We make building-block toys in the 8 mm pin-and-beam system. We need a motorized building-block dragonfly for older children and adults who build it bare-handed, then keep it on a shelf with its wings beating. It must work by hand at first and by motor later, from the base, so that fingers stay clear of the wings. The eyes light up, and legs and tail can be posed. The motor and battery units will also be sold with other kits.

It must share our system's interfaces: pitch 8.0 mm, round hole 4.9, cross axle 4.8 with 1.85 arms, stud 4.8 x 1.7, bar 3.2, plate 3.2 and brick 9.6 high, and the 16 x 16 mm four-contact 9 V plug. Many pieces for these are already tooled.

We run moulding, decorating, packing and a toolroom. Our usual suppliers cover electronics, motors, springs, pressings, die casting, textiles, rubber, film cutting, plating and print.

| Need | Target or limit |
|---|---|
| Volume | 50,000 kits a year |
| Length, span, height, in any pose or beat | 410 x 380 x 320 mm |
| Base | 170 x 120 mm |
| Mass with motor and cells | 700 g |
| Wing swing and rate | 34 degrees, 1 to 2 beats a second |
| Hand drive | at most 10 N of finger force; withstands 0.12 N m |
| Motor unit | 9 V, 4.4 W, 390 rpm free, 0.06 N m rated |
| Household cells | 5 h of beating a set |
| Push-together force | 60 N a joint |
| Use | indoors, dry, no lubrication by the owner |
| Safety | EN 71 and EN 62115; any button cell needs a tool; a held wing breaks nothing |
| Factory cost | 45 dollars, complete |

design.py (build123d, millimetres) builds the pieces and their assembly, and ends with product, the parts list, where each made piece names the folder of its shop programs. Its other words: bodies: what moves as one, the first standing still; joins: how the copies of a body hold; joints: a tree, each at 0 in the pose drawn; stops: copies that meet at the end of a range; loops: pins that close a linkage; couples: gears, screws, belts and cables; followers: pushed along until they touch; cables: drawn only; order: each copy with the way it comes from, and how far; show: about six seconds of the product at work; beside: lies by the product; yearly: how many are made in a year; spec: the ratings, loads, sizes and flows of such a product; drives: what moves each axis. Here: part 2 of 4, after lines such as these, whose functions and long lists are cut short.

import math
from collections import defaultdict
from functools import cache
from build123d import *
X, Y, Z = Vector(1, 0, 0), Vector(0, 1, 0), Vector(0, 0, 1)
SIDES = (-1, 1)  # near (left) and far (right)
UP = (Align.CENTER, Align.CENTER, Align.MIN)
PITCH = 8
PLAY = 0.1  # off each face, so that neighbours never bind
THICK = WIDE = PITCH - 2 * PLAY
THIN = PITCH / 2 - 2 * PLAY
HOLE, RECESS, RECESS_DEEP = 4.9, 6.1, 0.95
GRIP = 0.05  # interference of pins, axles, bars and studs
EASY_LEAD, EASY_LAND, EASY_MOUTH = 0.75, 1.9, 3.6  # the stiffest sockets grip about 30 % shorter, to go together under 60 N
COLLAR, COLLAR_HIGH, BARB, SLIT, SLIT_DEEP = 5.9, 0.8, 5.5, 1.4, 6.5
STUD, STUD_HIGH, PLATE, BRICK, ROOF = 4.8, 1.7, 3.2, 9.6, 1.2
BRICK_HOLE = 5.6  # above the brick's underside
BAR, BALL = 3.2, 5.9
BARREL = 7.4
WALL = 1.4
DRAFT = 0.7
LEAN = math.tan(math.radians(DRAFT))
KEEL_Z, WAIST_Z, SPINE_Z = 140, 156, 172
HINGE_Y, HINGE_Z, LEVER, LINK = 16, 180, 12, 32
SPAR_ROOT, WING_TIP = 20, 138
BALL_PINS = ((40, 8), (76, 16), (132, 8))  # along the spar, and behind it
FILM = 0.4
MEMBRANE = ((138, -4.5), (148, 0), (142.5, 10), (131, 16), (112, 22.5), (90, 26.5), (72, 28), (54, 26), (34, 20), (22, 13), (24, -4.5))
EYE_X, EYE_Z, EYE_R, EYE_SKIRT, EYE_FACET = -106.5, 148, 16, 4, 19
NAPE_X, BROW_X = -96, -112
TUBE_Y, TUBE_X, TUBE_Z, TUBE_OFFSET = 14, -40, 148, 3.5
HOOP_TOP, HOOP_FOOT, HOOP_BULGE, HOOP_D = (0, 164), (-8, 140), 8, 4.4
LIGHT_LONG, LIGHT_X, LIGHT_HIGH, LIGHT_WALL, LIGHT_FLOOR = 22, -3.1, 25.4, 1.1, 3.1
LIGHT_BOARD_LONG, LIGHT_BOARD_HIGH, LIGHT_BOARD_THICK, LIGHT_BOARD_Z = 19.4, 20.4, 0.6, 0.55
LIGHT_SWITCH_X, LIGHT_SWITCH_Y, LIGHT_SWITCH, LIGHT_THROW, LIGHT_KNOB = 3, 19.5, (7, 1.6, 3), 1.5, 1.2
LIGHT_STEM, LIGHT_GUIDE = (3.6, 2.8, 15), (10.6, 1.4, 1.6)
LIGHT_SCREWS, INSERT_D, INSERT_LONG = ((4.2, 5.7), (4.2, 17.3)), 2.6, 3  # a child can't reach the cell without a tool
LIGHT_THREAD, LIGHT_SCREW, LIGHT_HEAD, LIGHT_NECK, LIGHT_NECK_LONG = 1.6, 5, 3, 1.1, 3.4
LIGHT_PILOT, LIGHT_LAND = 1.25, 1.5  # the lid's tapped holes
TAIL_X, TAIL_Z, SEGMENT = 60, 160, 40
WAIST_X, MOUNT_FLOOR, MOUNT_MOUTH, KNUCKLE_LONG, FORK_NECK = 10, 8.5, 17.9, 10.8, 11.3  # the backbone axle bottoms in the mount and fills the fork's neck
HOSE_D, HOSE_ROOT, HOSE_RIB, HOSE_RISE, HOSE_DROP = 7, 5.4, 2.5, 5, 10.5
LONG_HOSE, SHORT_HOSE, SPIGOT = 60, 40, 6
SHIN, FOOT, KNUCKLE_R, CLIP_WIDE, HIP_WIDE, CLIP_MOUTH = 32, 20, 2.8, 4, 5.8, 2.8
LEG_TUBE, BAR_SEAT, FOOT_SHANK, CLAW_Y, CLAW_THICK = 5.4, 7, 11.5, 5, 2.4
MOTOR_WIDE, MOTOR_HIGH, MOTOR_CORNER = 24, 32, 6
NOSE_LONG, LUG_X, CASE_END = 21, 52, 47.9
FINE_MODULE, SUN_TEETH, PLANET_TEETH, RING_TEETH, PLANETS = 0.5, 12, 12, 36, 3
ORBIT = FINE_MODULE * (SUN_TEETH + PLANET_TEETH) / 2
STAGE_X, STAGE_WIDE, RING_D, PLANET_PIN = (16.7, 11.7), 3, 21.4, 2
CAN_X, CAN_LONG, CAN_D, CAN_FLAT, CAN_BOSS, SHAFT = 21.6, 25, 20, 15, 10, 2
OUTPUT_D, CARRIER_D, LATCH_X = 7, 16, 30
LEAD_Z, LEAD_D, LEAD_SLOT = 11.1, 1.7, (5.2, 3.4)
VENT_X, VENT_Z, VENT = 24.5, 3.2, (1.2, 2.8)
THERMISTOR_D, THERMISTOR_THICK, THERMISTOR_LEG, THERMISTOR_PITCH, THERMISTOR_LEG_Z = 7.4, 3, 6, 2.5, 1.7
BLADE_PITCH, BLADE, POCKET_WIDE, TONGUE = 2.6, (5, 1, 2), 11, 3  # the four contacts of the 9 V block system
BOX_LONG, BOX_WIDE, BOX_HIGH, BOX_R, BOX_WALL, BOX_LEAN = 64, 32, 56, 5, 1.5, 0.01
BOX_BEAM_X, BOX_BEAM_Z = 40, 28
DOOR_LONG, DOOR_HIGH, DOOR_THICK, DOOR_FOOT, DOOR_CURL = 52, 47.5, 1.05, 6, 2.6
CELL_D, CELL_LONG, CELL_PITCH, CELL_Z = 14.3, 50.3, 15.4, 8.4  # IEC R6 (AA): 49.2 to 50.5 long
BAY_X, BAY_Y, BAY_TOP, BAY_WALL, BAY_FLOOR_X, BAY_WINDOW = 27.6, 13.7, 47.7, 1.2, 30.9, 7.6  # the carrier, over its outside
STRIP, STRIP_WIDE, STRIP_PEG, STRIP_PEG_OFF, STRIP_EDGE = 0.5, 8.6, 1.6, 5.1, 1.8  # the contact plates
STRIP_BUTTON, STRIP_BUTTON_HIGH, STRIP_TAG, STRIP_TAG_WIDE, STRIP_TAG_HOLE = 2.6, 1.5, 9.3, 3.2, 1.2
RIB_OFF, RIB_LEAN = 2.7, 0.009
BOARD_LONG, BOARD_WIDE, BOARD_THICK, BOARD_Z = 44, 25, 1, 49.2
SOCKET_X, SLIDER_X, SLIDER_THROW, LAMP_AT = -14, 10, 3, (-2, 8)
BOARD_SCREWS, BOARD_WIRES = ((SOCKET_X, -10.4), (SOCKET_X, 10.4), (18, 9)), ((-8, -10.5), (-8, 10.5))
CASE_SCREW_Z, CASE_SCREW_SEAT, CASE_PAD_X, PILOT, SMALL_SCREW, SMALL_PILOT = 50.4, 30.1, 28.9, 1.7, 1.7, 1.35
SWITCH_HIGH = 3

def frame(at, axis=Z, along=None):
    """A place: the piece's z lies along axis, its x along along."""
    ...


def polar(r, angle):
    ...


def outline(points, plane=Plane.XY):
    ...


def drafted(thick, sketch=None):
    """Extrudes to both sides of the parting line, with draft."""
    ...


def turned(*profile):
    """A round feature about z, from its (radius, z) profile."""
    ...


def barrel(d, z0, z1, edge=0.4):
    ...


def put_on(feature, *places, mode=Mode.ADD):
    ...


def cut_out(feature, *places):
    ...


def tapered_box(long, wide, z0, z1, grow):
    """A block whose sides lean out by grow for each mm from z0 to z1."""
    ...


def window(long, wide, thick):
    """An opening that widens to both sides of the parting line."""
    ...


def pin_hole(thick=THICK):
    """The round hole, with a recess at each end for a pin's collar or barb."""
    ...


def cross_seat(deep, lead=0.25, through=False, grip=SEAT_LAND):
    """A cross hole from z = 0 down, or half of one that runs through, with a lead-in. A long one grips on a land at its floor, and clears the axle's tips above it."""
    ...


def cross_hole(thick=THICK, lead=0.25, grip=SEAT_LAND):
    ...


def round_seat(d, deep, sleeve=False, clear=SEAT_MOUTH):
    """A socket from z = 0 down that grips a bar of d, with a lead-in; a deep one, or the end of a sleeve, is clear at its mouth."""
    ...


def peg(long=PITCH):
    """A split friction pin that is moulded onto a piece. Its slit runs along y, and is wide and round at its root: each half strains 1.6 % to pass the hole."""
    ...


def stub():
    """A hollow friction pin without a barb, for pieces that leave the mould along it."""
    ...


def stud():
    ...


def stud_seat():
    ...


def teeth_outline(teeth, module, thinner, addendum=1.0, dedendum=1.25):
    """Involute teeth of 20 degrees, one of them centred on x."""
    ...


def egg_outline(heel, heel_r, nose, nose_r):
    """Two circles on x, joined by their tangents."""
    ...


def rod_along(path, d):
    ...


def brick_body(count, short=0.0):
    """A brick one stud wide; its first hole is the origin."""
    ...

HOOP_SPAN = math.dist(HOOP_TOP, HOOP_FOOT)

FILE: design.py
def make_rear_hoop():
    half = HOOP_SPAN / 2
    with BuildLine() as line:
        FilletPolyline((-half, 0), (2 - half, HOOP_BULGE), (half - 2, HOOP_BULGE), (half, 0), radius=7)
    with BuildPart() as part:
        add(rod_along(line.wire(), HOOP_D))
        for way in SIDES:
            put_on(turned((0, -2.5), (2.8, -2.5), (2.9, 0), (2.8, 1.8), (2.2, 2.4), (0, 2.4)), (way * half, 0, 0))
            put_on(stub(), frame((way * half, 0, -2.6), -Z))
    return part.part


def make_tube_socket():
    with BuildPart() as part:
        put_on(turned((0, -4.5), (3.2, -4.5), (3.3, 0), (3.2, 4.5), (0, 4.5)), frame((0, TUBE_OFFSET, 0), X))
        add(turned((0, -3.9), (3.2, -3.9), (3.2, -2.2), (2, -0.5), (0, -0.5)))
        put_on(peg(), frame((0, 0, -PITCH / 2), -Z, Y))
        cut_out(round_seat(BAR, 4.5), *[frame((way * 4.5, TUBE_OFFSET, 0), way * X) for way in SIDES])
    return part.part


CROWN_Z = WAIST_Z + BRICK - BRICK_HOLE + PLATE
TUBE_REACH = math.sqrt((TUBE_X - NAPE_X) ** 2 + (3 * PITCH - TUBE_Y) ** 2 - TUBE_OFFSET**2)
TUBE_YAW = math.degrees(math.atan2(3 * PITCH - TUBE_Y, TUBE_X - NAPE_X) + math.atan2(TUBE_OFFSET, TUBE_REACH))


def make_light_tube():
    """Soft tube from the crown to the flank; y is up."""
    drop = TUBE_Z - CROWN_Z
    with BuildLine() as line:
        rise = Line((0, 0.3), (0, 3.2))
        bend = JernArc(rise @ 1, Y, 5, -80)
        bow = JernArc(bend @ 1, bend % 1, 34, -60)
        dip = (bow @ 1).Y - drop - 8 * (1 - (bow % 1).X)
        fall = PolarLine(bow @ 1, dip / -(bow % 1).Y, direction=bow % 1)
        foot = JernArc(fall @ 1, fall % 1, 8, 50)
        Line(foot @ 1, (TUBE_REACH + 1, drop))
    with BuildPart() as part:
        add(rod_along(line.wire(), BAR))
    return part.part


# ---------------------------------------------------------------- Wings


def make_wing_lever():
    """Hinge hole at the origin, link hole along x, and a socket for the spar at its end; the holes run along y."""
    end = SPAR_ROOT + PITCH - PLAY
    with BuildPart() as part:
        drafted(WIDE, outline([(-5, -THICK / 2), (end, -THICK / 2), (end, THICK / 2), (-5, THICK / 2)]))
        with BuildSketch(Plane.XZ):
            with Locations((end, 0)):
                SlotCenterToCenter(2 * end, WIDE)
        extrude(amount=PITCH, both=True, mode=Mode.INTERSECT)
        cut_out(pin_hole(), *[frame((x, 0, 0), Y) for x in (0, LEVER)])
        cut_out(window(3.6, 4.6, WIDE), (LEVER / 2, 0, 0))
        cut_out(window(2.6, 4.6, WIDE), (LEVER + 5.5, 0, 0))
        cut_out(cross_seat(THICK), frame((end, 0, 0), X))
    return part.part


def make_wing_tip():
    with BuildPart() as part:
        drafted(6.6, outline([(0, -3.3), (13.2, -3.3), (14.7, -1.8), (14.7, 3.6), (18.5, 4.6), (18.5, 10.4), (9.5, 10.4), (6.5, 3.3), (0, 3.3)]))
        cut_out(cross_seat(10), frame((0, 0, 0), -X))
        cut_out(window(2, 3.4, 6.6), (12.3, 0, 0))
        cut_out(window(5.6, 3, 6.6), (13.8, 7, 0))
    return part.part


def membrane_outline():
    with BuildSketch() as sketch:
        with BuildLine():
            Spline(*MEMBRANE[1:-1])
            Polyline(*MEMBRANE[-2:], MEMBRANE[0])
            TangentArc(*MEMBRANE[:2], tangent=X)
        make_face()
        fillet([corner for corner in sketch.vertices() if corner.X != MEMBRANE[0][0]], 1.5)
    return sketch.sketch


MEMBRANE_HOLE = 5


def make_membrane():
    with BuildPart() as part:
        extrude(membrane_outline(), amount=FILM, dir=Z)
        with Locations(*BALL_PINS):
            Cylinder(MEMBRANE_HOLE / 2, 2, mode=Mode.SUBTRACT)
    return part.part


# ---------------------------------------------------------------- Head


EYE_POSTS = [polar(10.8, 90 + 120 * k) for k in range(3)]


def make_eye():
    """A dome with a honeycomb of flat facets; its rim is at z = 0."""
    with BuildPart() as part:
        with BuildSketch(Plane.XZ):
            with BuildLine():
                crown = CenterArc((0, EYE_SKIRT), EYE_R, 0, 90)
                Polyline(crown @ 1, (0, 0), (EYE_R + 0.06, 0), crown @ 0)
            make_face()
        revolve(axis=Axis.Z)
        for i in range(-4, 5):
            for j in range(-4, 5):
                spot = Vector(i + j / 2, j * math.sqrt(3) / 2) * EYE_FACET
                if spot.length < 77:
                    out, high = polar(1, 90 - spot.length)
                    normal = (spot.normalized() * out if spot.length else Vector()) + Z * high
                    split(bisect_by=Plane(origin=Z * EYE_SKIRT + normal * (EYE_R - 0.42), z_dir=normal), keep=Keep.BOTTOM)
        with BuildSketch(Plane.XZ):
            with BuildLine():
                room = CenterArc((0, EYE_SKIRT - 1.1), EYE_R - WALL, 0, 90)
                Polyline(room @ 1, (0, -1), (EYE_R - WALL, -1), room @ 0)
            make_face()
        revolve(axis=Axis.Z, mode=Mode.SUBTRACT)
        with BuildPart(mode=Mode.PRIVATE) as posts:
            put_on(turned((0, PLAY), (1.3, PLAY), (BAR / 2, 0.4), (BAR / 2, 2.9), (1.7, EYE_R), (0, EYE_R)), *EYE_POSTS)
            with Locations((0, 0, EYE_SKIRT - 1.1)):
                Sphere(EYE_R - 0.8, mode=Mode.INTERSECT)
        add(posts.part)
    return part.part


def make_eye_back():
    r = EYE_R - WALL - PLAY
    with BuildPart() as part:
        add(turned((4, 0), (r, 0), (r - 0.3, 2.8), (r - 1.5, 2.8), (r - 1.5, WALL), (4, WALL)))
        put_on(barrel(5.6, 0, 2.8, 0.1), *EYE_POSTS)
        cut_out(round_seat(BAR, 2.9), *[(*at, 2.8) for at in EYE_POSTS])
        put_on(stub(), *[frame((way * PITCH, BROW_X + PITCH - EYE_X, 0), -Z) for way in SIDES])
    return part.part


def prow(rows, back, ruled=False):
    """A shell's outer form, lofted through rows (z, front, half width in front, shoulder, half width behind)."""
    with BuildPart() as part:
        loft([outline([(front, -nose), (shoulder, -half), (back(z), -half), (back(z), half), (shoulder, half), (front, nose)], Plane.XY.offset(z)).face()
              for z, front, nose, shoulder, half in rows], ruled=ruled)
    return part.part


FACE_ROWS = ((-23, -17.2, 7.4, -9.6, 11.9), (-14, -16.6, 7.2, -9.2, 11.75), (-5, -14.3, 6.8, -8.2, 11.6), (3.2, -10, 6.3, -6.4, 11.4))
FACE_BACK = -4.2
FACE_EDGE = ((FACE_BACK - 0.3, FACE_ROWS[0][0]), (FACE_BACK, 0))


def make_face_shell():
    """Hangs from the three studs of the brow, at the origin."""
    with BuildPart() as part:
        add(prow(FACE_ROWS, lambda z: 3.9 - (z - PLATE) * LEAN))
        cut_out(prow([(z - 1, front + 1.5, nose - 0.8, shoulder + 1, half - WALL) for z, front, nose, shoulder, half in FACE_ROWS[:3]] + [(1.6, -9.2, 5.5, -5.8, 10)], lambda z: 8) - Pos(FACE_BACK + 10, 0, 5) * Box(20, 40, 10, mode=Mode.PRIVATE))
        extrude(outline([*FACE_EDGE, (10, 0), (10, -30), (FACE_EDGE[0][0], -30)], Plane.XZ), amount=2 * PITCH, both=True, mode=Mode.SUBTRACT)
        cut_out(stud_seat(), *[(0, k * PITCH, 0) for k in (-1, 0, 1)])
        put_on(stud(), (0, 0, PLATE))
    return part.part


JAW_ROWS = ((-7.5, -1, 6.8, 3, 11.3), (-4, -9.5, 7, -3.5, 11.5), (1.5, -15.2, 7.2, -8, 11.7), (8.6, -17, 7.4, -9.6, 11.9))
JAW_BACK, JAW_POSTS = 11.2, (0, PITCH)
JAW_EDGE = ((FACE_BACK - 0.2, JAW_ROWS[-1][0]), (FACE_BACK, 0))


def make_jaw():
    """Pushed up under the head's bottom plate; the origin is its first stud."""
    with BuildPart() as part:
        add(prow(JAW_ROWS, lambda z: JAW_BACK + z * LEAN))
        cut_out(prow([(-6.1, -1, 5.9, 3, 9.9), (-3.2, -8, 6.1, -2.6, 10.1), (1.8, -13.6, 6.3, -7.2, 10.3), (9.6, -15.6, 6.6, -8.9, 10.5)], lambda z: JAW_BACK - WALL + z * LEAN))
        extrude(outline([*JAW_EDGE, (30, 0), (30, 12), (JAW_EDGE[0][0], 12)], Plane.XZ), amount=2 * PITCH, both=True, mode=Mode.SUBTRACT)
        for x, low in zip(JAW_POSTS, (-6.4, -6.6)):
            put_on(turned((0, low), (2.8, low), (2.7, 0), (0, 0)), (x, 0, 0))
            put_on(stud(), (x, 0, 0))
            cut_out(turned((0, low + 1.6), (1.3, low + 1.6), (1.45, 2), (0, 2)), (x, 0, 0))
    return part.part


def make_crown():
    """A plate across the nape with an eye at each end for the light tubes."""
    with BuildPart() as part:
        with BuildSketch():
            Rectangle(THICK, 3 * PITCH - 2 * PLAY)
            SlotCenterToCenter(2 * TUBE_Y, 5.2, rotation=90)
        extrude(amount=PLATE - 0.2)
        cut_out(stud_seat(), *[(0, k * PITCH, 0) for k in (-1, 0, 1)])
        cut_out(round_seat(BAR, PLATE), *[(0, way * TUBE_Y, PLATE - 0.2) for way in SIDES])
    return part.part


FEELER_EDGE = ((-11.4, 2.2), (-3.7, 0))


def make_feelers():
    with BuildPart() as part:
        extrude(outline([(-3.7, -3.9), (-3.7, 3.9), (3.7, 3.9), (3.7, -3.9)]), amount=3.1, dir=Z)
        with Locations((2.1, 0, 0)):
            Box(3.2, 20, 2.4, align=UP)
        for way in SIDES:
            extrude(outline([(-3, 0), (-3, 2.2), (-10.6, 3.6), *FEELER_EDGE], Plane.XZ.offset(way * 2.8)), amount=0.8, both=True)
        cut_out(stud_seat())
    return part.part


def make_palp():
    with BuildPart() as part:
        put_on(turned((0, -4.5), (2.4, -4.5), (3, -3.8), (3, -2.4), (2.3, -2), (2.3, -1.2), (3, -0.8), (3, 0.8), (2.3, 1.2), (2.3, 3), (1.4, 8), (0, 8)), frame((0, 0, -3.4), X))
        add(barrel(5.6, -2.4, 0, 0.2))
        add(stud())
        cut_out(turned((0, -4), (1.3, -4), (1.45, 2), (0, 2)))
    return part.part


LIGHT_ROOM = (LIGHT_LONG - 2 * LIGHT_WALL, LIGHT_HIGH - LIGHT_FLOOR - LIGHT_WALL)
LIGHT_ROOM_Y = LIGHT_FLOOR + LIGHT_ROOM[1] / 2
LIGHT_BOARD_Y = LIGHT_FLOOR + 1.5 * PLAY + LIGHT_BOARD_HIGH / 2
LIGHT_SWITCH_AT = Vector(LIGHT_SWITCH_X, LIGHT_SWITCH_Y, LIGHT_BOARD_Z + LIGHT_BOARD_THICK + LIGHT_SWITCH[1] / 2)
LIGHT_SWITCH_TOP = LIGHT_SWITCH_Y + LIGHT_SWITCH[2]
LIGHT_NOTCH = LIGHT_STEM[0] + LIGHT_THROW + 2 * PLAY
LID_Z = THICK / 2 - LIGHT_WALL


def stem_notch():
    with Locations((LIGHT_SWITCH_X, LIGHT_SWITCH_TOP, LIGHT_SWITCH_AT.Z - LIGHT_STEM[1] / 2 - PLAY)):
        Box(LIGHT_NOTCH, PITCH, PITCH, align=(Align.CENTER, Align.MIN, Align.MIN), mode=Mode.SUBTRACT)


def make_light_case():
    """A clear brick that sits on two studs; the board lies on its posts, with the cell under it. Two of the posts take brass inserts."""
    with BuildPart() as part:
        put_on(tapered_box(LIGHT_LONG, LIGHT_HIGH, THICK / 2, -THICK / 2, -LEAN), (LIGHT_X, LIGHT_HIGH / 2, 0))
        cut_out(tapered_box(*LIGHT_ROOM, THICK / 2, -LID_Z, -LEAN), (LIGHT_X, LIGHT_ROOM_Y, 0))
        for way, (x, y) in zip(SIDES, LIGHT_SCREWS):
            put_on(tapered_box(5.2, 5.2, LIGHT_BOARD_Z, -LID_Z, LEAN), (x + 0.3, y + way * 0.3, 0))
            put_on(tapered_box(2, 2.6, LIGHT_BOARD_Z, -LID_Z, LEAN), (LIGHT_X - LIGHT_ROOM[0] / 2 + 0.8, LIGHT_ROOM_Y + way * (LIGHT_ROOM[1] / 2 - 1), 0))
        cut_out(barrel(INSERT_D - 0.08, LIGHT_BOARD_Z - INSERT_LONG - 0.3, 1, 0.1), *LIGHT_SCREWS)
        stem_notch()
        cut_out(stud_seat(), *[frame((way * PITCH / 2, 0, 0), Y) for way in SIDES])
    return part.part


def make_light_lid(tapped=True):
    """The board is glued to its ribs, so that the cell lifts out with it. The necked screws are wound through its tapped holes once, and stay with it."""
    low, top = LIGHT_BOARD_Z + LIGHT_BOARD_THICK, THICK / 2
    land, bore, head = (LIGHT_THREAD if tapped else LIGHT_PILOT) / 2, LIGHT_THREAD / 2 + PLAY, LIGHT_HEAD / 2
    with BuildPart() as part:
        with BuildSketch(Plane.XY.offset(LID_Z)):
            with Locations((LIGHT_X, LIGHT_ROOM_Y)):
                Rectangle(LIGHT_ROOM[0] - 2 * PLAY, LIGHT_ROOM[1] - 2 * PLAY)
        extrude(amount=LIGHT_WALL)
        stem_notch()
        put_on(tapered_box(6, ROOF, LID_Z, low, -LEAN), (LIGHT_SWITCH_X - 7, LIGHT_SWITCH_TOP - ROOF / 2, 0))  # guides the slider
        put_on(tapered_box(ROOF, 2 * PITCH, LID_Z, low, -LEAN), (LIGHT_X - LIGHT_BOARD_LONG / 2 + 1.5, LIGHT_BOARD_Y, 0))
        put_on(turned((0, low), (1.97, low), (2, LID_Z), (0, LID_Z)), *LIGHT_SCREWS)
        cut_out(turned((0, low), (bore, low), (bore, top - LIGHT_LAND), (land, top - LIGHT_LAND), (land, top + land - head), (head, top), (0, top)), *LIGHT_SCREWS)
    return part.part


def make_light_board():
    middle = Vector(LIGHT_X, LIGHT_BOARD_Y)
    with BuildPart() as part:
        with BuildSketch() as plan:
            Rectangle(LIGHT_BOARD_LONG, LIGHT_BOARD_HIGH)
            with Locations(Vector(LIGHT_SWITCH_X - LIGHT_NOTCH / 2 - 0.5, LIGHT_SWITCH_TOP) - middle):  # room for the slider
                Rectangle(PITCH, PITCH, align=Align.MIN, mode=Mode.SUBTRACT)
            fillet(plan.vertices(), 0.5)
            with Locations(*[Vector(at) - middle for at in LIGHT_SCREWS]):
                Circle(LIGHT_THREAD / 2 + PLAY, mode=Mode.SUBTRACT)
        extrude(amount=LIGHT_BOARD_THICK)
    return part.part


def make_light_switch():
    """Bought: a micro slide switch with two detents."""
    with BuildPart() as part:
        Box(*LIGHT_SWITCH, align=UP)
        with Locations((0, 0, 1)):
            Box(3 + LIGHT_THROW, LIGHT_KNOB + 0.1, 1.1, align=UP, mode=Mode.SUBTRACT)
            Box(LIGHT_KNOB + LIGHT_THROW + 0.2, LIGHT_KNOB + 0.1, PITCH, align=UP, mode=Mode.SUBTRACT)
    return part.part


def make_light_knob():
    with BuildPart() as part:
        with Locations((0, 0, 1.05)):
            Box(3, LIGHT_KNOB, 1, align=UP)
            Box(LIGHT_KNOB, LIGHT_KNOB, LIGHT_SWITCH[2] + 0.6, align=UP)
    return part.part


def make_light_slider():
    """Carries the switch's knob up between brow and nape, to where a finger reaches it; its foot runs between the lid's rib and the case."""
    long, wide, high = LIGHT_STEM
    with BuildPart() as part:
        add(tapered_box(long, wide, 0, high, -LEAN))
        fillet(part.edges().group_by(Axis.Z)[-1], 0.8)
        with Locations((long / 2 + 0.8 - LIGHT_GUIDE[0] / 2, 0, 0)):
            Box(*LIGHT_GUIDE, align=UP)
        Box(LIGHT_KNOB - GRIP, LIGHT_KNOB - GRIP, 1.7, align=UP, mode=Mode.SUBTRACT)
    return part.part


# ---------------------------------------------------------------- Tail


def make_tail_mount():
    """Sits on one pin, and bears up against the spine; its boss reaches into the waist drum. y is down."""
    top = TAIL_Z - SPINE_Z + BRICK_HOLE + PLAY
    with BuildPart() as part:
        drafted(THICK, outline([(-3.8, top), (3.8, top), (3.8, -3.9), (MOUNT_MOUTH, -3.9), (MOUNT_MOUTH, 3.9), (6, 3.9), (3.8, 7.8), (-3.8, 7.8)]))
        cut_out(pin_hole(), (0, TAIL_Z - WAIST_Z, 0))
        cut_out(window(4, 3.6, THICK), (-0.2, -2.4, 0))
        cut_out(window(3, 3.6, THICK), (MOUNT_FLOOR - 2.9, 0, 0))
        cut_out(cross_seat(MOUNT_MOUTH - MOUNT_FLOOR), frame((MOUNT_MOUTH, 0, 0), X))
    return part.part


def drum(profile, long):
    """A cup that is open toward z = 0, with a hub for the tail's axle."""
    inside = [(r - WALL, min(z, long - WALL) - (WALL if 0 < z < long else 0)) for r, z in profile]
    with BuildPart() as part:
        add(turned(*profile, (0, long), (0, long - THICK), (3.6, long - THICK), (3.7, long - WALL), *inside[::-1]))
        cut_out(cross_hole(THICK, 1), (0, 0, long - THICK / 2))
    return part.part


DRUM_LONG = 2 * PITCH - 2 * PLAY


def make_waist_drum():
    return drum([(12, 0), (11.85, 8.5), (10.6, 8.8), (10.3, DRUM_LONG)], DRUM_LONG)


def make_waist_ring():
    return drum([(9.2, 0), (9, THICK)], THICK)


KNUCKLE_LUG = (1.5, -7.6)


def make_knuckle():
    """A ball on the tail's axle, with a lug under it; y is up."""
    with BuildPart() as part:
        with BuildSketch(Plane.XZ):
            Circle(6.4)
            Rectangle(7, PITCH, align=(Align.MIN, Align.CENTER), mode=Mode.INTERSECT)
        revolve(axis=Axis.Z)
        cut_out(window(4, 14, PITCH), *[(way * 7.4, 0, 0) for way in SIDES])
        with BuildSketch():
            with Locations((KNUCKLE_LUG[0], KNUCKLE_LUG[1] + 2)):
                SlotCenterToCenter(4, 7.2, rotation=90)
        drafted(THICK)
        cut_out(cross_hole(KNUCKLE_LONG), frame((0, 0, 0), X))
        cut_out(cross_hole(THICK, 1), KNUCKLE_LUG)
        cut_out(turned((0, 3.3), (2.9, 3.3), (3.1, 4.2), (0, 4.2)), *[frame((0, 0, 0), way * Z) for way in SIDES])
    return part.part


def make_tail_fork():
    half = PITCH - PLAY
    with BuildPart() as part:
        drafted(BARREL, outline([(-FORK_NECK, -3.7), (-9, -3.7), (-6.5, -half), (5, -half), (5, half), (-6.5, half), (-9, 3.7), (-FORK_NECK, 3.7)]))
        with BuildSketch(Plane.XZ):
            with Locations((-10, 0)):
                SlotCenterToCenter(20, BARREL)
        extrude(amount=PITCH, both=True, mode=Mode.INTERSECT)
        cut_out(window(14, PITCH + 0.2, BARREL), (3.4, 0, 0))
        Cylinder(HOLE / 2, 2 * PITCH, rotation=(90, 0, 0), mode=Mode.SUBTRACT)
        cut_out(cross_seat(PITCH), frame((-FORK_NECK, 0, 0), -X))
    return part.part


def make_tail_spine():
    """A brick whose nose is cut back so that the joint can bend."""
    with BuildPart() as part:
        add(brick_body(5, short=0.6))
        with Locations(*[(k * PITCH, 0, 0) for k in (0, 1, 2, 4)]):
            Cylinder(HOLE / 2, PITCH, rotation=(90, 0, 0), mode=Mode.SUBTRACT)
        cut_out(cross_hole(), frame((3 * PITCH, 0, 0), Y))
    return part.part


SHELL_EDGE = ((4.2, 4), (4.6, -2), (6.5, -8), (16.5, -4.5), (19.9, 4))
SHELL_ROOM = ((-10.4, -9), (-10.1, -0.4), (-7.2, 3), (-7, 4), (7, 4), (7.2, 3), (10.1, -0.4), (10.4, -9))


def make_tail_shell():
    """Straddles the spine and sits on its studs; the origin is the segment's pivot."""
    seat = BRICK - BRICK_HOLE
    with BuildPart() as part:
        extrude(outline([(-11.8, -9), (-11.5, 0.2), (-8.6, 3.6), (-7.9, seat + PLATE), (7.9, seat + PLATE), (8.6, 3.6), (11.5, 0.2), (11.8, -9)], Plane.YZ), amount=24, dir=X)
        extrude(outline([*SHELL_EDGE, (19.8, seat + PLATE), (4.3, seat + PLATE)], Plane.XZ), amount=2 * PITCH, both=True, mode=Mode.INTERSECT)
        extrude(outline(SHELL_ROOM, Plane.YZ), amount=24, dir=X, mode=Mode.SUBTRACT)
        for k in (1, 2):
            cut_out(stud_seat(), (k * PITCH, 0, seat))
            put_on(stud(), (k * PITCH, 0, seat + PLATE))
        with Locations(*[(1.5 * PITCH, way * 5.1, seat) for way in SIDES]):
            Box(12.6, 3, 2 * (PLATE - ROOF), mode=Mode.SUBTRACT)
    return part.part


def make_tail_tile():
    with BuildPart() as part:
        extrude(outline([(-2.6, -5.5), (3, -7.9), (20, -7.9), (36, -4.4), (36, 4.4), (20, 7.9), (3, 7.9), (-2.6, 5.5)]), amount=PLATE - 0.2, dir=Z)
        chamfer(part.edges().group_by(Axis.Z)[-1], 0.6)
        with BuildSketch(Plane.XY.offset(PLATE - 0.2)):
            with Locations((8, 0)):
                SlotOverall(15, 7)
                SlotOverall(10.6, 2.6, mode=Mode.SUBTRACT)
        extrude(amount=1.3)
        with BuildSketch():
            add(outline([(-1.2, -4.6), (3.3, -6.5), (20, -6.5), (28, -4.7), (28, 4.7), (20, 6.5), (3.3, 6.5), (-1.2, 4.6)]))
            with Locations((20, 0)):
                SlotCenterToCenter(3 * PITCH, 6.8, mode=Mode.SUBTRACT)
        extrude(amount=1.7, mode=Mode.SUBTRACT)
        cut_out(stud_seat(), *[(k * PITCH, 0, -0.2) for k in (1, 2, 3, 4)])
    return part.part


def make_tail_prong():
    with BuildPart() as part:
        extrude(egg_outline(0, BARREL / 2, 23, 2), amount=THIN / 2, both=True)
        chamfer(part.edges().filter_by(Plane.XY), 0.6)
        with BuildSketch(*[Plane.XY.offset(way * THIN / 2) for way in SIDES]):
            with Locations((13, 0)):
                SlotOverall(17, 1.8)
        extrude(amount=0.8, both=True, mode=Mode.SUBTRACT)
        cut_out(cross_hole(THIN))
    return part.part


def make_belly_blade():
    with BuildPart() as part:
        with BuildSketch(Plane.XZ):
            with BuildLine():
                Polyline((18, -2.4), (18, -1.4), (8, -1.8), (3.9, 0), (-3.9, 0), (-3.9, -3.2), (3, -3.8))
                ThreePointArc((3, -3.8), (11, -3.7), (18, -2.4))
            make_face()
        extrude(amount=2.9, both=True)
        add(stud())
    return part.part


def make_hose_spigot():
    with BuildPart() as part:
        with BuildSketch():
            Circle(WIDE / 2)
        drafted(THICK)
        put_on(turned((0, 3), (2.2, 3), (2.2, SPIGOT), (BAR / 2, SPIGOT), (BAR / 2, SPIGOT + 6), (1.2, SPIGOT + 6.4), (0, SPIGOT + 6.4)), frame((0, 0, 0), X))
        with Locations((SPIGOT + 3, 0, 0)):  # the slit lets it spring, and vents the hose
            Box(PITCH + 2, 1.2, PITCH, mode=Mode.SUBTRACT)
        cut_out(pin_hole())
    return part.part


def make_hose_hanger():
    drop = HOSE_DROP - BRICK_HOLE
    with BuildPart() as part:
        add(barrel(5.6, -drop - 2.4, 0))
        add(stud())
        put_on(barrel(BAR, 1, 9.5), frame((0, 0, -drop), X))
        cut_out(turned((0, 1.4 - drop), (1.3, 1.4 - drop), (1.45, 2), (0, 2)))
    return part.part


def hose(long):
    bore, ribs = (BAR - GRIP) / 2, []
    for k in range(round(long / HOSE_RIB)):
        z = k * HOSE_RIB
        ribs += [(HOSE_ROOT / 2, z + 0.4), (HOSE_D / 2, z + 0.8), (HOSE_D / 2, z + 1.7), (HOSE_ROOT / 2, z + 2.1)]
    with BuildPart() as part:
        add(turned((bore, 0), (HOSE_ROOT / 2, 0), *ribs, (HOSE_ROOT / 2, long), (bore, long), (bore, long - 7), (bore - 0.25, long / 2), (bore, 7)))
    return part.part


def make_long_hose():
    return hose(LONG_HOSE)


def make_short_hose():
    return hose(SHORT_HOSE)

# ---------------------------------------------------------------- Legs (each joint's axis is z, and the limb runs along x)


def hip_pin(reach):
    """A bar on a pin; reach is from the beam's face to the middle of the leg."""
    start, end = reach - HIP_WIDE / 2 - PLAY, reach + HIP_WIDE / 2 + PLAY
    with BuildPart() as part:
        put_on(peg(), frame((0, 0, 0), -Z, X))
        add(turned((0, 0), (COLLAR / 2, 0), (COLLAR / 2, 1), (2.1, 1.4), (2.1, start), (BAR / 2, start), (BAR / 2, end), (2, end), (2, end + 0.6), (1.6, end + 1), (0, end + 1)))
    return part.part


def make_hip_pin():
    return hip_pin(PITCH)


def make_long_hip_pin():
    return hip_pin(1.5 * PITCH)


def clip_mouth():
    """The eye that is tight on a bar, and its flared mouth toward -x."""
    Cylinder((BAR - GRIP) / 2, PITCH, mode=Mode.SUBTRACT)
    extrude(outline([(x, way * y) for way in SIDES for x, y in ((0, CLIP_MOUTH / 2), (-1.4, CLIP_MOUTH / 2), (-4, 2.6))[::way]]), amount=PITCH / 2, both=True, mode=Mode.SUBTRACT)


HIP_LONG = 15


def make_hip_clip():
    with BuildPart() as part:
        with BuildSketch():
            with Locations((1.1, 0)):
                RectangleRounded(7.4, 6.2, 1)
        extrude(amount=HIP_WIDE / 2, both=True)
        ribs = [point for z in (7, 9.5, 12) for point in ((2.5, z), (2.8, z + 0.4), (2.8, z + 1.4), (2.5, z + 1.8))]
        put_on(turned((0, 4), (2.5, 4), *ribs, (2.5, HIP_LONG), (0, HIP_LONG)), frame((0, 0, 0), X))
        cut_out(round_seat(BAR, BAR_SEAT, clear=EASY_MOUTH), frame((HIP_LONG, 0, 0), X))
        cut_out(turned((0, 3), (1.2, 3), (1.3, HIP_LONG), (0, HIP_LONG)), frame((0, 0, 0), X))
        clip_mouth()
    return part.part


def make_thigh_bar():
    with BuildPart() as part:
        add(barrel(BAR, -1.5 * PITCH, 1.5 * PITCH, 0.3))
    return part.part


def leg_fork(long):
    """A tube toward -x, and two cheeks with a bar between them."""
    gap = CLIP_WIDE + 2 * PLAY
    with BuildPart() as part:
        put_on(barrel(LEG_TUBE, 3.1, long, 0.1), frame((0, 0, 0), -X))
        with BuildSketch():
            Circle(KNUCKLE_R)
            with Locations((-2.6, 0)):
                Rectangle(5.2, 4.8)
        extrude(amount=gap / 2 + 1.2, both=True)
        Box(6.2, PITCH, gap, mode=Mode.SUBTRACT)
        Cylinder(BAR / 2, gap)
        cut_out(round_seat(BAR, BAR_SEAT), frame((-long, 0, 0), -X))
        cut_out(turned((0, 5), (1.15, 5), (1.35, long), (0, long)), frame((0, 0, 0), -X))
    return part.part


def make_knee_fork():
    return leg_fork(HIP_LONG)


def make_shin():
    return leg_fork(SHIN - PITCH)


def make_knee_clip():
    with BuildPart() as part:
        Cylinder(KNUCKLE_R, CLIP_WIDE)
        put_on(barrel(BAR, 1, 14, 0.3), frame((0, 0, 0), X))
        clip_mouth()
    return part.part


def make_ankle_clip():
    """The knee's clip with a square neck, against which the foot seats."""
    with BuildPart() as part:
        add(make_knee_clip())
        with BuildSketch():
            Rectangle(FOOT - FOOT_SHANK, 4.9, align=(Align.MIN, Align.CENTER))
        extrude(amount=CLIP_WIDE / 2, both=True)
        clip_mouth()
    return part.part


def make_leg_collar():
    with BuildPart() as part:
        add(turned((0, -1.6), (3, -1.6), (3.4, -1.2), (3.4, -0.6), (2.7, 0), (3.4, 0.6), (3.4, 1.2), (3, 1.6), (0, 1.6)))
        cut_out(round_seat(BAR, 1.6), *[frame((0, 0, way * 1.6), way * Z) for way in SIDES])
    return part.part


def make_foot():
    """A square shank toward -x, and a cross bar for the claws."""
    with BuildPart() as part:
        with BuildSketch(Plane.YZ.offset(-FOOT_SHANK)):
            RectangleRounded(5.2, 5.2, 0.8)
        extrude(amount=FOOT_SHANK - 3)
        put_on(barrel(3.4, 0, 4), frame((0, 0, 0), -X))
        add(barrel(4.2, CLAW_THICK / 2 - CLAW_Y, CLAW_Y - CLAW_THICK / 2))
        add(barrel(BAR, -CLAW_Y - CLAW_THICK / 2, CLAW_Y + CLAW_THICK / 2, 0.3))
        cut_out(round_seat(BAR, BAR_SEAT), frame((-FOOT_SHANK, 0, 0), -X))
    return part.part


def make_claw():
    with BuildPart() as part:
        with BuildSketch():
            add(egg_outline(0, 2.7, 9, 1.8))
            with Locations((8.6, 0)):
                Circle(0.7, mode=Mode.SUBTRACT)
        extrude(amount=CLAW_THICK / 2, both=True)
        cut_out(round_seat(BAR, CLAW_THICK / 2), *[frame((0, 0, way * CLAW_THICK / 2), way * Z) for way in SIDES])
    return part.part


# ---------------------------------------------------------------- Motor (x runs back from its face, along the output)


def octagon(x, inset=0.0):
    y, z, c = MOTOR_WIDE / 2 - inset, MOTOR_HIGH / 2 - inset, MOTOR_CORNER - 0.6 * inset
    half = [(y - c, -z), (y - 0.15, c - z), (y, 0), (y - 0.15, z - c), (y - c, z)]
    return outline(half + [(-a, b) for a, b in half[::-1]], Plane.YZ.offset(x)).face()


def lugs(x):
    """The places of two upright bosses, three holes high, that take a pin from above and one from below."""
    return [frame((x, side * PITCH, 0)) for side in SIDES]


LUG_HALF = 1.5 * PITCH - PLAY
LUG_GAP, LUG_GAP_X, LUG_GAP_LEAN = PITCH + 2 * (PLAY + RECESS_DEEP), CASE_END + 0.8, 0.06  # parts each rear lug into two bosses, behind which a standard pin's barb clicks open
KEY_X, KEY_WIDE = 17.1, 2.4  # two keys keep the ring gear from turning


def lug():
    return turned((0, -LUG_HALF), (3.85, -LUG_HALF), (3.99, 0), (3.85, LUG_HALF), (0, LUG_HALF))


@cache
def pin_seat(deep, clear=1):
    """A blind pin hole from z = 0 down, for a drafted core; clear is how far it is kept open above."""
    r, mouth = HOLE / 2, RECESS / 2
    return turned((0, clear), (mouth + 0.02 * clear, clear), (mouth - 0.02, -RECESS_DEEP), (r + 0.02, -RECESS_DEEP), (r + 0.02 - 0.01 * deep, -deep), (0, -deep))


def drill_lugs(x, deep):
    cut_out(pin_seat(deep, 5), *[place * frame(way * Z * LUG_HALF, way * Z) for place in lugs(x) for way in SIDES])


def make_motor_nose():
    with BuildPart() as part:
        put_on(lug(), *lugs(PITCH / 2 + PLAY))
        for angle, wide, long in ((0, WIDE + 0.2, PITCH + 1), (90, WIDE + 1.2, 5)):
            with BuildSketch(Plane.YZ.offset(long)):
                SlotCenterToCenter(2 * PITCH + 0.2, wide, rotation=angle)
            extrude(amount=-long, taper=DRAFT)
        for way in SIDES:
            put_on(tapered_box(5, 2 * PITCH, 0, way * (LUG_HALF - 0.1), -LEAN), (6.4, 0, 0))
        put_on(turned((0, 7.6), (9, 7.6), (11.7, 8.4), (11.9, 17), (0, 17)), frame((0, 0, 0), X))
        put_on(turned((0, 0), (5.5, 0), (5.6, PITCH), (0, PITCH)), frame((0, 0, 0), X))
        loft([octagon(15.5, 5), octagon(17, 0.3), octagon(NOSE_LONG)], ruled=True)
        top = MOTOR_HIGH / 2 - WALL - 0.25
        for way in SIDES:  # latches that click into the case
            extrude(outline([(x, way * z) for x, z in ((20, top - 1.2), (LATCH_X + 2.5, top - 1), (LATCH_X + 2.5, top - 0.1), (LATCH_X + 0.4, top + 0.7), (LATCH_X, top + 0.7), (LATCH_X, top), (20, top))], Plane.XZ), amount=2.4, both=True)
        drill_lugs(PITCH / 2 + PLAY, PITCH + 1.2)
        put_on(barrel(BARREL, 1, PITCH - 1, 0.1), *[frame((0, side * PITCH, 0), X) for side in SIDES])  # an even wall between the crossing holes
        cut_out(pin_seat(PITCH), *[frame((0, *polar(PITCH, 90 * k)), -X) for k in range(4)])
        bore, seat = (OUTPUT_D + 0.2) / 2, (RING_D + 0.15) / 2
        cut_out(turned((0, -1), (bore, -1), (bore + 0.12, 9.4), (8.6, 9.4), (8.7, STAGE_X[1]), (seat, STAGE_X[1]), (seat, 14.5), (seat + 0.1, NOSE_LONG), (0, NOSE_LONG)), frame((0, 0, 0), X))
        cut_out(tapered_box(KEY_WIDE + 0.1, RING_D + 2.2, KEY_X - PLAY, NOSE_LONG, LEAN), frame((0, 0, 0), X))
    return part.part


def make_motor_case():
    with BuildPart() as part:
        loft([octagon(NOSE_LONG), octagon(CASE_END, 0.35)], ruled=True)
        for way in SIDES:
            split(bisect_by=Plane(origin=(CASE_END, 0, 0), z_dir=(1, 0, way * LEAN)), keep=Keep.BOTTOM)
        put_on(lug(), *lugs(LUG_X))
        for way in SIDES:
            put_on(tapered_box(4, 5, 0, way * (LUG_HALF - 1.5), -LEAN), *lugs(CASE_END + 1))
        loft([octagon(NOSE_LONG, WALL), octagon(CASE_END - ROOF, WALL + 0.35)], ruled=True, mode=Mode.SUBTRACT)
        for side in SIDES:  # ribs that grip the flats of the can
            grip = (CAN_FLAT - GRIP) / 2
            for z in (-4, 4):
                extrude(outline([(x, side * y) for x, y in ((30, 11), (33, grip + 0.2), (43.5, grip), (CASE_END - 1, grip), (CASE_END - 1, 11))], Plane.XY.offset(z)), amount=0.6, both=True)
        drill_lugs(LUG_X, LUG_HALF - 0.7)
        cut_out(tapered_box(MOTOR_WIDE + 2, LUG_GAP, LUG_GAP_X, LUG_X + PITCH, LUG_GAP_LEAN), frame((0, 0, 0), X))
        for way in SIDES:
            with Locations((LATCH_X + 1.4, 0, way * MOTOR_HIGH / 2)):
                Box(3, 5.4, 5, mode=Mode.SUBTRACT)
        with Locations((38.5, 0, MOTOR_HIGH / 2 - 0.2)):  # the label's panel, between two lines
            Box(8, 5.6, 0.6, mode=Mode.SUBTRACT)
            with GridLocations(1, 8.4, 1, 2):
                Box(11, 0.6, 0.6, mode=Mode.SUBTRACT)
        with Locations(*[(CASE_END - 2.6, side * 2.4, MOTOR_HIGH / 2 - 0.3) for side in SIDES]):
            Cylinder(0.6, 0.9, mode=Mode.SUBTRACT)
        with Locations(*[(VENT_X, 0, way * VENT_Z) for way in SIDES]):
            Box(VENT[0], 2 * MOTOR_WIDE, VENT[1], mode=Mode.SUBTRACT)
        with Locations((CASE_END, 0, LEAD_Z)):
            Box(4, *LEAD_SLOT, mode=Mode.SUBTRACT)
        cut_out(barrel(CAN_BOSS + 0.2, CASE_END - 2, CASE_END + 1, 0.1), frame((0, 0, 0), X))  # seat of the can's rear bearing
    return part.part


def make_ring_gear():
    with BuildPart() as part:
        add(barrel(RING_D, 0, STAGE_X[0] - STAGE_X[1] + STAGE_WIDE + 0.15, 0.2))
        with Locations((0, 0, KEY_X - STAGE_X[1])), PolarLocations(RING_D / 2, 2, 90 - 180 / RING_TEETH):
            Box(2, KEY_WIDE, 2.4, align=UP)
        extrude(teeth_outline(RING_TEETH, FINE_MODULE, -0.1, 1.2, 0.7), amount=PITCH + 1, dir=Z, mode=Mode.SUBTRACT)
    return part.part


def fine_gear(teeth, bore, long=STAGE_WIDE):
    with BuildPart() as part:
        extrude(teeth_outline(teeth, FINE_MODULE, 0.07, 0.9), amount=long, dir=Z)
        Cylinder(bore / 2, 3 * long, mode=Mode.SUBTRACT)
    return part.part


def make_planet():
    return fine_gear(PLANET_TEETH, PLANET_PIN + 0.15)


def make_motor_pinion():
    return fine_gear(SUN_TEETH, SHAFT - 0.08)


def planet_pins(z):
    put_on(barrel(PLANET_PIN, z - 0.5, z + STAGE_WIDE + 0.1, 0.2), *[polar(ORBIT, 360 * k / PLANETS) for k in range(PLANETS)])


def make_first_carrier():
    """Carries the first planets, and the second stage's sun."""
    back = STAGE_X[0] - STAGE_X[1] - 0.2
    with BuildPart() as part:
        add(fine_gear(SUN_TEETH, SHAFT + 0.15, back - 1))
        with Locations((0, 0, back - WALL)):
            Cylinder(CARRIER_D / 2, WALL, align=UP)
        planet_pins(back)
        Cylinder((SHAFT + 0.15) / 2, 20, mode=Mode.SUBTRACT)
    return part.part


def make_output_carrier():
    """The orange cross socket, for the standard axle."""
    back = STAGE_X[1] - 0.2
    with BuildPart() as part:
        add(turned((0, 0.2), (OUTPUT_D / 2 - 0.05, 0.2), (OUTPUT_D / 2 + 0.08, 9.6), (CARRIER_D / 2, 9.6), (CARRIER_D / 2, back), (0, back)))
        planet_pins(back)
        cut_out(cross_seat(PITCH), frame((0, 0, 0.2), -Z))
    return part.part


def make_motor_plate():
    with BuildPart() as part:
        add(turned((3.05, 0), (RING_D / 2 - 0.3, 0), (RING_D / 2 + 0.08, 0.4), (RING_D / 2 + 0.08, 1), (CAN_D / 2, 1), (CAN_D / 2, CAN_X - 19.9), (3.05, CAN_X - 19.9)))
    return part.part


TAG_X, TAG_Y, TAG_Z = CAN_LONG - 3.5, 3, 11
TAG_FACE = CAN_X + TAG_X - 0.2


def make_can():
    """Bought: a 130-size motor, with its two solder tags."""
    with BuildPart() as part:
        with BuildSketch(Plane.YZ):
            Circle(CAN_D / 2)
            Rectangle(CAN_FLAT, CAN_D, mode=Mode.INTERSECT)
        extrude(amount=CAN_LONG)
        put_on(turned((0, -1.6), (3, -1.6), (3, 0), (CAN_BOSS / 2, 0), (CAN_BOSS / 2, CAN_LONG + 2), (0, CAN_LONG + 2)), frame((0, 0, 0), X))
        with Locations(*[(TAG_X, side * TAG_Y, TAG_Z - 1) for side in SIDES]):
            Box(0.4, 1.6, 4)
        cut_out(barrel(SHAFT + 0.05, -3, CAN_LONG - 1, 0.1), frame((0, 0, 0), X))
    return part.part


def make_armature_shaft():
    with BuildPart() as part:
        add(barrel(SHAFT, -9.5, CAN_LONG - 1.1, 0.2))
    return part.part


def make_lead_grommet():
    """Bought, on the flat lead: its flange takes a pull against the inside of the case. z = 0 is the flange's face."""
    wide, high = LEAD_SLOT
    with BuildPart() as part:
        Box(wide + GRIP, high + GRIP, ROOF - 0.2, align=UP)
        with Locations((0, 0.85, -0.6)):
            Box(wide + 2, high + 0.3, 1.2)
        with BuildSketch():
            SlotOverall(2 * LEAD_D + PLAY, LEAD_D)
        extrude(amount=2, both=True, mode=Mode.SUBTRACT)
    return part.part


def make_capacitor():
    with BuildPart() as part:
        Box(2, 2 * TAG_Y + 1, 1.2, align=UP)
    return part.part


def make_thermistor():
    """Bought: a self-resetting PTC disc. It lies on the can, in series with the winding, and cuts a stalled or hot motor off."""
    with BuildPart() as part:
        add(barrel(THERMISTOR_D, 0, THERMISTOR_THICK, 0.8))
        put_on(barrel(0.5, 0, THERMISTOR_LEG, 0.05), *[frame((0, side * THERMISTOR_PITCH / 2, THERMISTOR_LEG_Z), X) for side in SIDES])
    return part.part


def power_block(high):
    """The 16 x 16 face of the 9 V block system: two studs, and four blades in a pocket."""
    with BuildPart() as part:
        Box(2 * PITCH - 2 * PLAY, 2 * PITCH - 2 * PLAY, high, align=UP)
        with Locations((PITCH / 2 + 1, 0, high)):
            Box(PITCH, POCKET_WIDE, 2 * PLATE, mode=Mode.SUBTRACT)
        put_on(stud(), *[(-PITCH / 2, side * PITCH / 2, high) for side in SIDES])
        with Locations((PITCH / 2, 0, high - PLATE)), GridLocations(1, BLADE_PITCH, 1, 4):
            Box(*BLADE, align=UP)
    return part.part


TONGUE_X = 1.1


def make_plug():
    """Bought: a stacking plug. Its underside takes the socket's studs, and the sprung slots of its tongue grip the four blades."""
    long, thick, high = BLADE
    with BuildPart() as part:
        add(power_block(PITCH))
        cut_out(stud_seat(), *[(-PITCH / 2, side * PITCH / 2, 0) for side in SIDES])
        with Locations((TONGUE_X, 0, 0)):
            Box(PITCH - PLAY - TONGUE_X, POCKET_WIDE - 2 * PLAY, TONGUE, align=(Align.MIN, Align.CENTER, Align.MAX))
        with Locations((PITCH / 2, 0, -PLATE)), GridLocations(1, BLADE_PITCH, 1, 4):
            Box(long + 2 * PLAY, thick - GRIP, high + 2 * PLAY, align=UP, mode=Mode.SUBTRACT)
    return part.part


# ---------------------------------------------------------------- Battery box


def make_socket():
    """Bought: its flange lies under the roof, and takes the pull of the plug."""
    foot = BOARD_Z + BOARD_THICK
    with BuildPart() as part:
        add(power_block(BOX_HIGH + 2.6 - foot))
        with Locations((0, 0, BOX_HIGH - BOX_WALL - foot - ROOF)):
            Box(2 * PITCH - 2 * PLAY, 2 * PITCH + 1.8, ROOF, align=UP)
    return part.part


def box_half(z):
    """Half the box's width at this height; it is drawn in toward the top."""
    return BOX_WIDE / 2 + (BOX_HIGH - z) * BOX_LEAN


def box_section():
    """The box seen from its end, widest at the doors' shoulders."""
    side = [(box_half(2 * DOOR_FOOT), 0), (box_half(DOOR_FOOT), DOOR_FOOT), (box_half(BOX_HIGH), BOX_HIGH)]
    with BuildSketch(Plane.YZ) as sketch:
        add(outline(side + [(-y, z) for y, z in side[::-1]]))
        fillet(sketch.vertices().group_by(Axis.Y)[-1], BOX_R)
        fillet(sketch.vertices().group_by(Axis.Y)[0], DOOR_CURL)
    return sketch.sketch


def door_outline(gap, foot_x, bottom):
    """A panel on a full-length foot."""
    half, shoulder = DOOR_LONG / 2 - gap, DOOR_FOOT - gap
    side = [(foot_x, bottom), (foot_x, shoulder), (half + 0.5, shoulder), (half, DOOR_HIGH - gap)]
    with BuildSketch() as sketch:
        add(outline(side + [(-x, y) for x, y in side[::-1]]))
        fillet(sketch.vertices().filter_by_position(Axis.X, -half - 1, half + 1), 2.5)
    return sketch.sketch


BOX_BEAM_HALF = 2 * PITCH


def make_box_frame():
    """Top, ends and borders in one, with two mounting beams on each end."""
    end, top = BOX_LONG / 2, BOX_HIGH - BOX_WALL
    with BuildPart() as part:
        extrude(box_section(), amount=end + 1, both=True)
        with BuildPart(mode=Mode.PRIVATE) as length:
            for z in (BOX_HIGH, -1):
                add(tapered_box(BOX_LONG + 2 * (BOX_HIGH - DOOR_FOOT) * BOX_LEAN, 50, DOOR_FOOT, z, -BOX_LEAN))
        add(length.part, mode=Mode.INTERSECT)
        with BuildPart(mode=Mode.PRIVATE) as end_beam:
            for x, wide in ((end - 0.5, THICK + 0.2), (BOX_BEAM_X + 3.9, THICK - 0.05)):
                with BuildSketch(Plane.YZ.offset(x)):
                    SlotCenterToCenter(2 * BOX_BEAM_HALF, wide, rotation=90)
            loft(ruled=True)
            for way in SIDES:
                cut_out(pin_seat(11), frame((BOX_BEAM_X + 3.9, 0, way * BOX_BEAM_HALF), X))
            cut_out(turned((0, -5), (HOLE / 2 - 0.03, -5), (HOLE / 2, 0), (HOLE / 2, 2.95), (RECESS / 2 - 0.02, 2.95), (RECESS / 2 + 0.04, 5), (0, 5)), *[frame((BOX_BEAM_X, 0, k * PITCH), Y) for k in (-1, 0, 1)])
            for k in range(-2, 3):  # the truss between wall and beam
                base, apex = (end + 5.4, end + 1.8) if k % 2 else (end + 0.8, end + 4.2)
                z = k * PITCH / 2
                extrude(outline([(base, z - 2.1), (base, z + 2.1), (apex, z)], Plane.XZ.offset(-4.2)), amount=7, dir=-Y, taper=DRAFT, mode=Mode.SUBTRACT)
            for z in (-1.5 * PITCH, -PITCH / 2, PITCH / 2, 1.5 * PITCH):  # the coring beside the holes
                extrude(outline([(BOX_BEAM_X + 2.9, z - 0.95), (BOX_BEAM_X + 2.9, z + 0.95), (BOX_BEAM_X + 1.4, z)], Plane.XZ.offset(-4.2)), amount=1.2, dir=-Y, taper=2, mode=Mode.SUBTRACT)
        for way in SIDES:
            for side in SIDES:
                put_on(end_beam.part, frame((0, side * PITCH, BOX_BEAM_Z), way * side * Z, way * X))
        with BuildPart(mode=Mode.PRIVATE) as room:
            with BuildSketch(Plane.YZ) as inside:
                add(outline([(side * (box_half(z) - DOOR_THICK), z) for side in SIDES for z in (-1, BOX_HIGH - DOOR_THICK)[::side]]))
                fillet(inside.vertices().group_by(Axis.Y)[-1], BOX_R - DOOR_THICK)
            extrude(amount=end, both=True)
            extrude(Plane.XZ * door_outline(0, end + 1, -1), amount=BOX_WIDE, both=True)
            add(tapered_box(BOX_LONG - 2 * BOX_WALL, 50, top, -2, BOX_LEAN), mode=Mode.INTERSECT)
        cut_out(room.part)
        with BuildPart(mode=Mode.PRIVATE) as pads:  # behind the sunk heads of the case screws
            with BuildSketch(Plane.YZ):
                with Locations((0, CASE_SCREW_Z)):
                    Circle(3.4)
                add(outline([(-3.4, CASE_SCREW_Z), (3.4, CASE_SCREW_Z), (3.5, top + 0.2), (-3.5, top + 0.2)]))
            extrude(amount=end - 1, both=True)
            cut_out(tapered_box(2 * CASE_PAD_X, 50, top + 1, 0, BOX_LEAN))
        add(pads.part)
        with BuildPart(mode=Mode.PRIVATE) as rib:  # two behind each column of contact plates take the thrust of the cells
            for z, thick in ((top + 0.2, 1.9), (2 * BAY_WALL, 0.95)):
                with BuildSketch(Plane.XY.offset(z)):
                    with Locations((BAY_X + STRIP + (top - z) * RIB_LEAN, 0)):
                        Rectangle(3.2, thick, align=(Align.MIN, Align.CENTER))
            loft(ruled=True)
        put_on(rib.part, *[frame((0, side * CELL_Y + k * RIB_OFF, 0), Z, way * X) for way in SIDES for side in SIDES for k in SIDES])
        low = BOARD_Z + BOARD_THICK
        put_on(turned((0, low), (2.1, low), (2.2, top + 0.2), (0, top + 0.2)), *BOARD_SCREWS)
        cut_out(turned((0, low), (SMALL_PILOT / 2, low), (SMALL_PILOT / 2 - 0.05, top + 0.3), (0, top + 0.3)), *BOARD_SCREWS)
        with Locations((SOCKET_X, 0, top)):
            Box(2 * PITCH + 0.2, 2 * PITCH + 0.2, 6, mode=Mode.SUBTRACT)
        with Locations((SLIDER_X, 0, top)):
            Box(2 * PITCH + 2 * SLIDER_THROW, PITCH + 0.2, 6, mode=Mode.SUBTRACT)
        with Locations((*LAMP_AT, top)):
            Cylinder(1.2, 6, mode=Mode.SUBTRACT)
        cut_out(turned((0, 0), (1.25, 0), (1.25, CASE_SCREW_SEAT), (2.3, CASE_SCREW_SEAT), (2.35, end + 1), (0, end + 1)), *[frame((0, 0, CASE_SCREW_Z), way * X) for way in SIDES])
    return part.part


CELL_ROWS = [CELL_Z + k * CELL_PITCH for k in range(3)]
CELL_Y = CELL_PITCH / 2
# The contact plates, as (end, y, z, the way they run): five links put the six cells in series between two terminals.
CELL_LINKS = [(1, side * CELL_Y, CELL_ROWS[1] + CELL_Y, Z) for side in SIDES] + [(-1, side * CELL_Y, CELL_ROWS[0] + CELL_Y, Z) for side in SIDES] + [(1, 0, CELL_ROWS[0], Y)]
CELL_TERMINALS = [(-1, side * CELL_Y, CELL_ROWS[2], Z) for side in SIDES]
LINK_PEGS, TERMINAL_PEGS = [k * (CELL_Y + STRIP_PEG_OFF) for k in (0, -1, 1)], [way * STRIP_PEG_OFF for way in SIDES]  # the first is staked, the others locate
PLUS_X = BAY_X - STRIP_BUTTON_HIGH
SPRING_FITTED = BAY_X + PLUS_X - CELL_LONG


def make_cell_carrier(staked=True):
    """Three bays a side under a closed roof, on a floor that fills the box. The plates are staked on outside its ends, behind round windows, and the frame backs them."""
    drop, room = BAY_Y * BOX_LEAN, 2 * (BAY_X - BAY_WALL - PLAY)
    with BuildPart() as part:
        extrude(outline([(-BAY_Y, drop), (0, 0), (BAY_Y, drop), (BAY_Y, BAY_TOP - drop), (0, BAY_TOP), (-BAY_Y, BAY_TOP - drop)], Plane.YZ), amount=BAY_FLOOR_X, both=True)
        with Locations(*[(way * (BAY_X + PITCH / 2), 0, BAY_WALL + PLAY) for way in SIDES]):
            Box(PITCH, BOX_WIDE, BOX_HIGH, align=UP, mode=Mode.SUBTRACT)
        for side in SIDES:
            cut_out(tapered_box(room, CELL_D + PLAY, 0, BAY_Y, BOX_LEAN), *[frame((0, side * 0.45, z), side * Y, X) for z in CELL_ROWS])
            cut_out(tapered_box(room + PLAY, 2 * CELL_PITCH, 0, 10, LEAN), frame((0, side * 5, CELL_ROWS[1]), side * Y, X))
            put_on(tapered_box(ROOF, 2, 0, 7, -BOX_LEAN), *[frame((SOCKET_X + way * 6.5, 0, BOARD_Z - 1), side * Y, X) for way in SIDES])  # ribs that bear the push on the socket
        boss = BOARD_LONG / 2 + 1.5 * PLAY
        for way in SIDES:
            put_on(barrel(5, boss, CASE_PAD_X, 0.2), frame((0, 0, CASE_SCREW_Z), way * X))
            with Locations((way * (boss + BAY_X) / 2, 0, BAY_TOP - 0.3)):
                Box(BAY_X - boss - 0.6, 3, 1.5, align=UP)
            cut_out(barrel(PILOT, boss + 0.95, BOX_LONG, 0.1), frame((0, 0, CASE_SCREW_Z), way * X))
            cut_out(barrel(BAY_WINDOW, BAY_X - 2, BAY_X + 1), *[frame((0, side * CELL_Y, z), way * X) for side in SIDES for z in CELL_ROWS])
        r, seat = STRIP_PEG / 2 - 0.03, BAY_X + STRIP
        head = [(r, seat), (1.5, seat), (1.5, seat + 0.6), (0, seat + 0.6)] if staked else [(r, seat + 1.5 * STRIP_PEG), (0, seat + 1.5 * STRIP_PEG)]
        for plates, (stake, *guides) in ((CELL_LINKS, LINK_PEGS), (CELL_TERMINALS, TERMINAL_PEGS)):
            for pegs, end in (([stake], head), (guides, [(r, seat), (r - 0.15, seat + 0.4), (0, seat + 0.4)])):
                put_on(turned((0, BAY_X - 0.6), (r, BAY_X - 0.6), *end), *[frame(Vector(0, y, z) + run * at, way * X) for way, y, z, run in plates for at in pegs])
    return part.part


def make_box_door():
    """Slides up behind the frame's borders and clicks into the carrier; its foot curls under the box. y is up, and z = 0 is its outer face."""
    with BuildPart() as part:
        extrude(door_outline(1.5 * PLAY, BAY_FLOOR_X, DOOR_CURL), amount=DOOR_THICK, dir=-Z)
        with BuildSketch(Plane.YZ):
            with Locations((DOOR_CURL, -DOOR_CURL)):
                Circle(DOOR_CURL)
                Circle(DOOR_CURL - DOOR_THICK, mode=Mode.SUBTRACT)
                Rectangle(PITCH, PITCH, align=(Align.MAX, Align.MIN), mode=Mode.INTERSECT)
        extrude(amount=BAY_FLOOR_X, both=True)
        for x in range(-15, 16, 3):  # the catches over the carrier's floor, with a ramp each way
            extrude(outline([(1, -1), (1, -2.7), (1.8, -3.5), (3, -3.5), (5.7, -1)], Plane.YZ.offset(x)), amount=0.6, both=True)
        for way in SIDES:
            with Locations((way * (DOOR_LONG / 2 + 0.3), DOOR_CURL, -DOOR_THICK)):
                Box(2.2, 40, 1.15, align=(Align.CENTER, Align.MIN, Align.MAX))
            for k in range(10):  # thumb grips, which taper the way the door opens
                with Locations((way * (DOOR_LONG / 2 - PITCH), 17.4 + 2.6 * k, 0)):
                    Box(min(2 + 2 * k, 10), 1.2, 0.3, mode=Mode.SUBTRACT)
    return part.part


SLIDER_Z = BOARD_Z + BOARD_THICK + SWITCH_HIGH + PLAY
SLIDER_HOLE = 7.4


def make_slider():
    flange = BOX_HIGH - BOX_WALL - PLAY - SLIDER_Z
    with BuildPart() as part:
        Box(2 * PITCH + 4 * SLIDER_THROW - 4, 10.6, flange, align=UP)
        add(tapered_box(2 * PITCH, THICK, 0, flange + 2.4, -LEAN))
        with BuildSketch(Plane.XZ):
            with Locations((0, 5.2)):
                SlotCenterToCenter(4.4, WIDE, rotation=90)
            Rectangle(20, 2 * flange, mode=Mode.SUBTRACT)
            with Locations((0, -5)):
                Rectangle(20, 10, mode=Mode.SUBTRACT)
        extrude(amount=THICK / 2 - 0.2, both=True)
        cut_out(tapered_box(20, 4, 20, flange + 2.4, -LEAN), *[(0, way * (THICK / 2 + 1.6), 0) for way in SIDES])
        cut_out(pin_hole(THICK - 0.3), frame((0, 0, SLIDER_HOLE), Y))
        Cylinder((2 - GRIP) / 2, 5, mode=Mode.SUBTRACT)
        with Locations(*[(way * 4.9, 0, 0) for way in SIDES]):
            Box(3.8, 5.2, 4.6, mode=Mode.SUBTRACT)
    return part.part


def make_switch_body():
    """Bought: a two-pole slide switch with three detents."""
    with BuildPart() as part:
        Box(16, 7, SWITCH_HIGH, align=UP)
        with Locations((0, 0, 1)):
            Box(5 + 2 * SLIDER_THROW, 4.1, 1.6, align=UP, mode=Mode.SUBTRACT)
            Box(2.2 + 2 * SLIDER_THROW, 2.2, SWITCH_HIGH, align=UP, mode=Mode.SUBTRACT)
    return part.part


def make_switch_knob():
    with BuildPart() as part:
        with Locations((0, 0, 1.05)):
            Box(5, 4, 1.5, align=UP)
            Cylinder(1, SWITCH_HIGH + 1.3, align=UP)
    return part.part


def make_switch_board():
    with BuildPart() as part:
        with BuildSketch():
            RectangleRounded(BOARD_LONG, BOARD_WIDE, 1)
            with Locations(*BOARD_SCREWS):
                Circle(SMALL_SCREW / 2 + 0.15, mode=Mode.SUBTRACT)
        extrude(amount=BOARD_THICK)
    return part.part
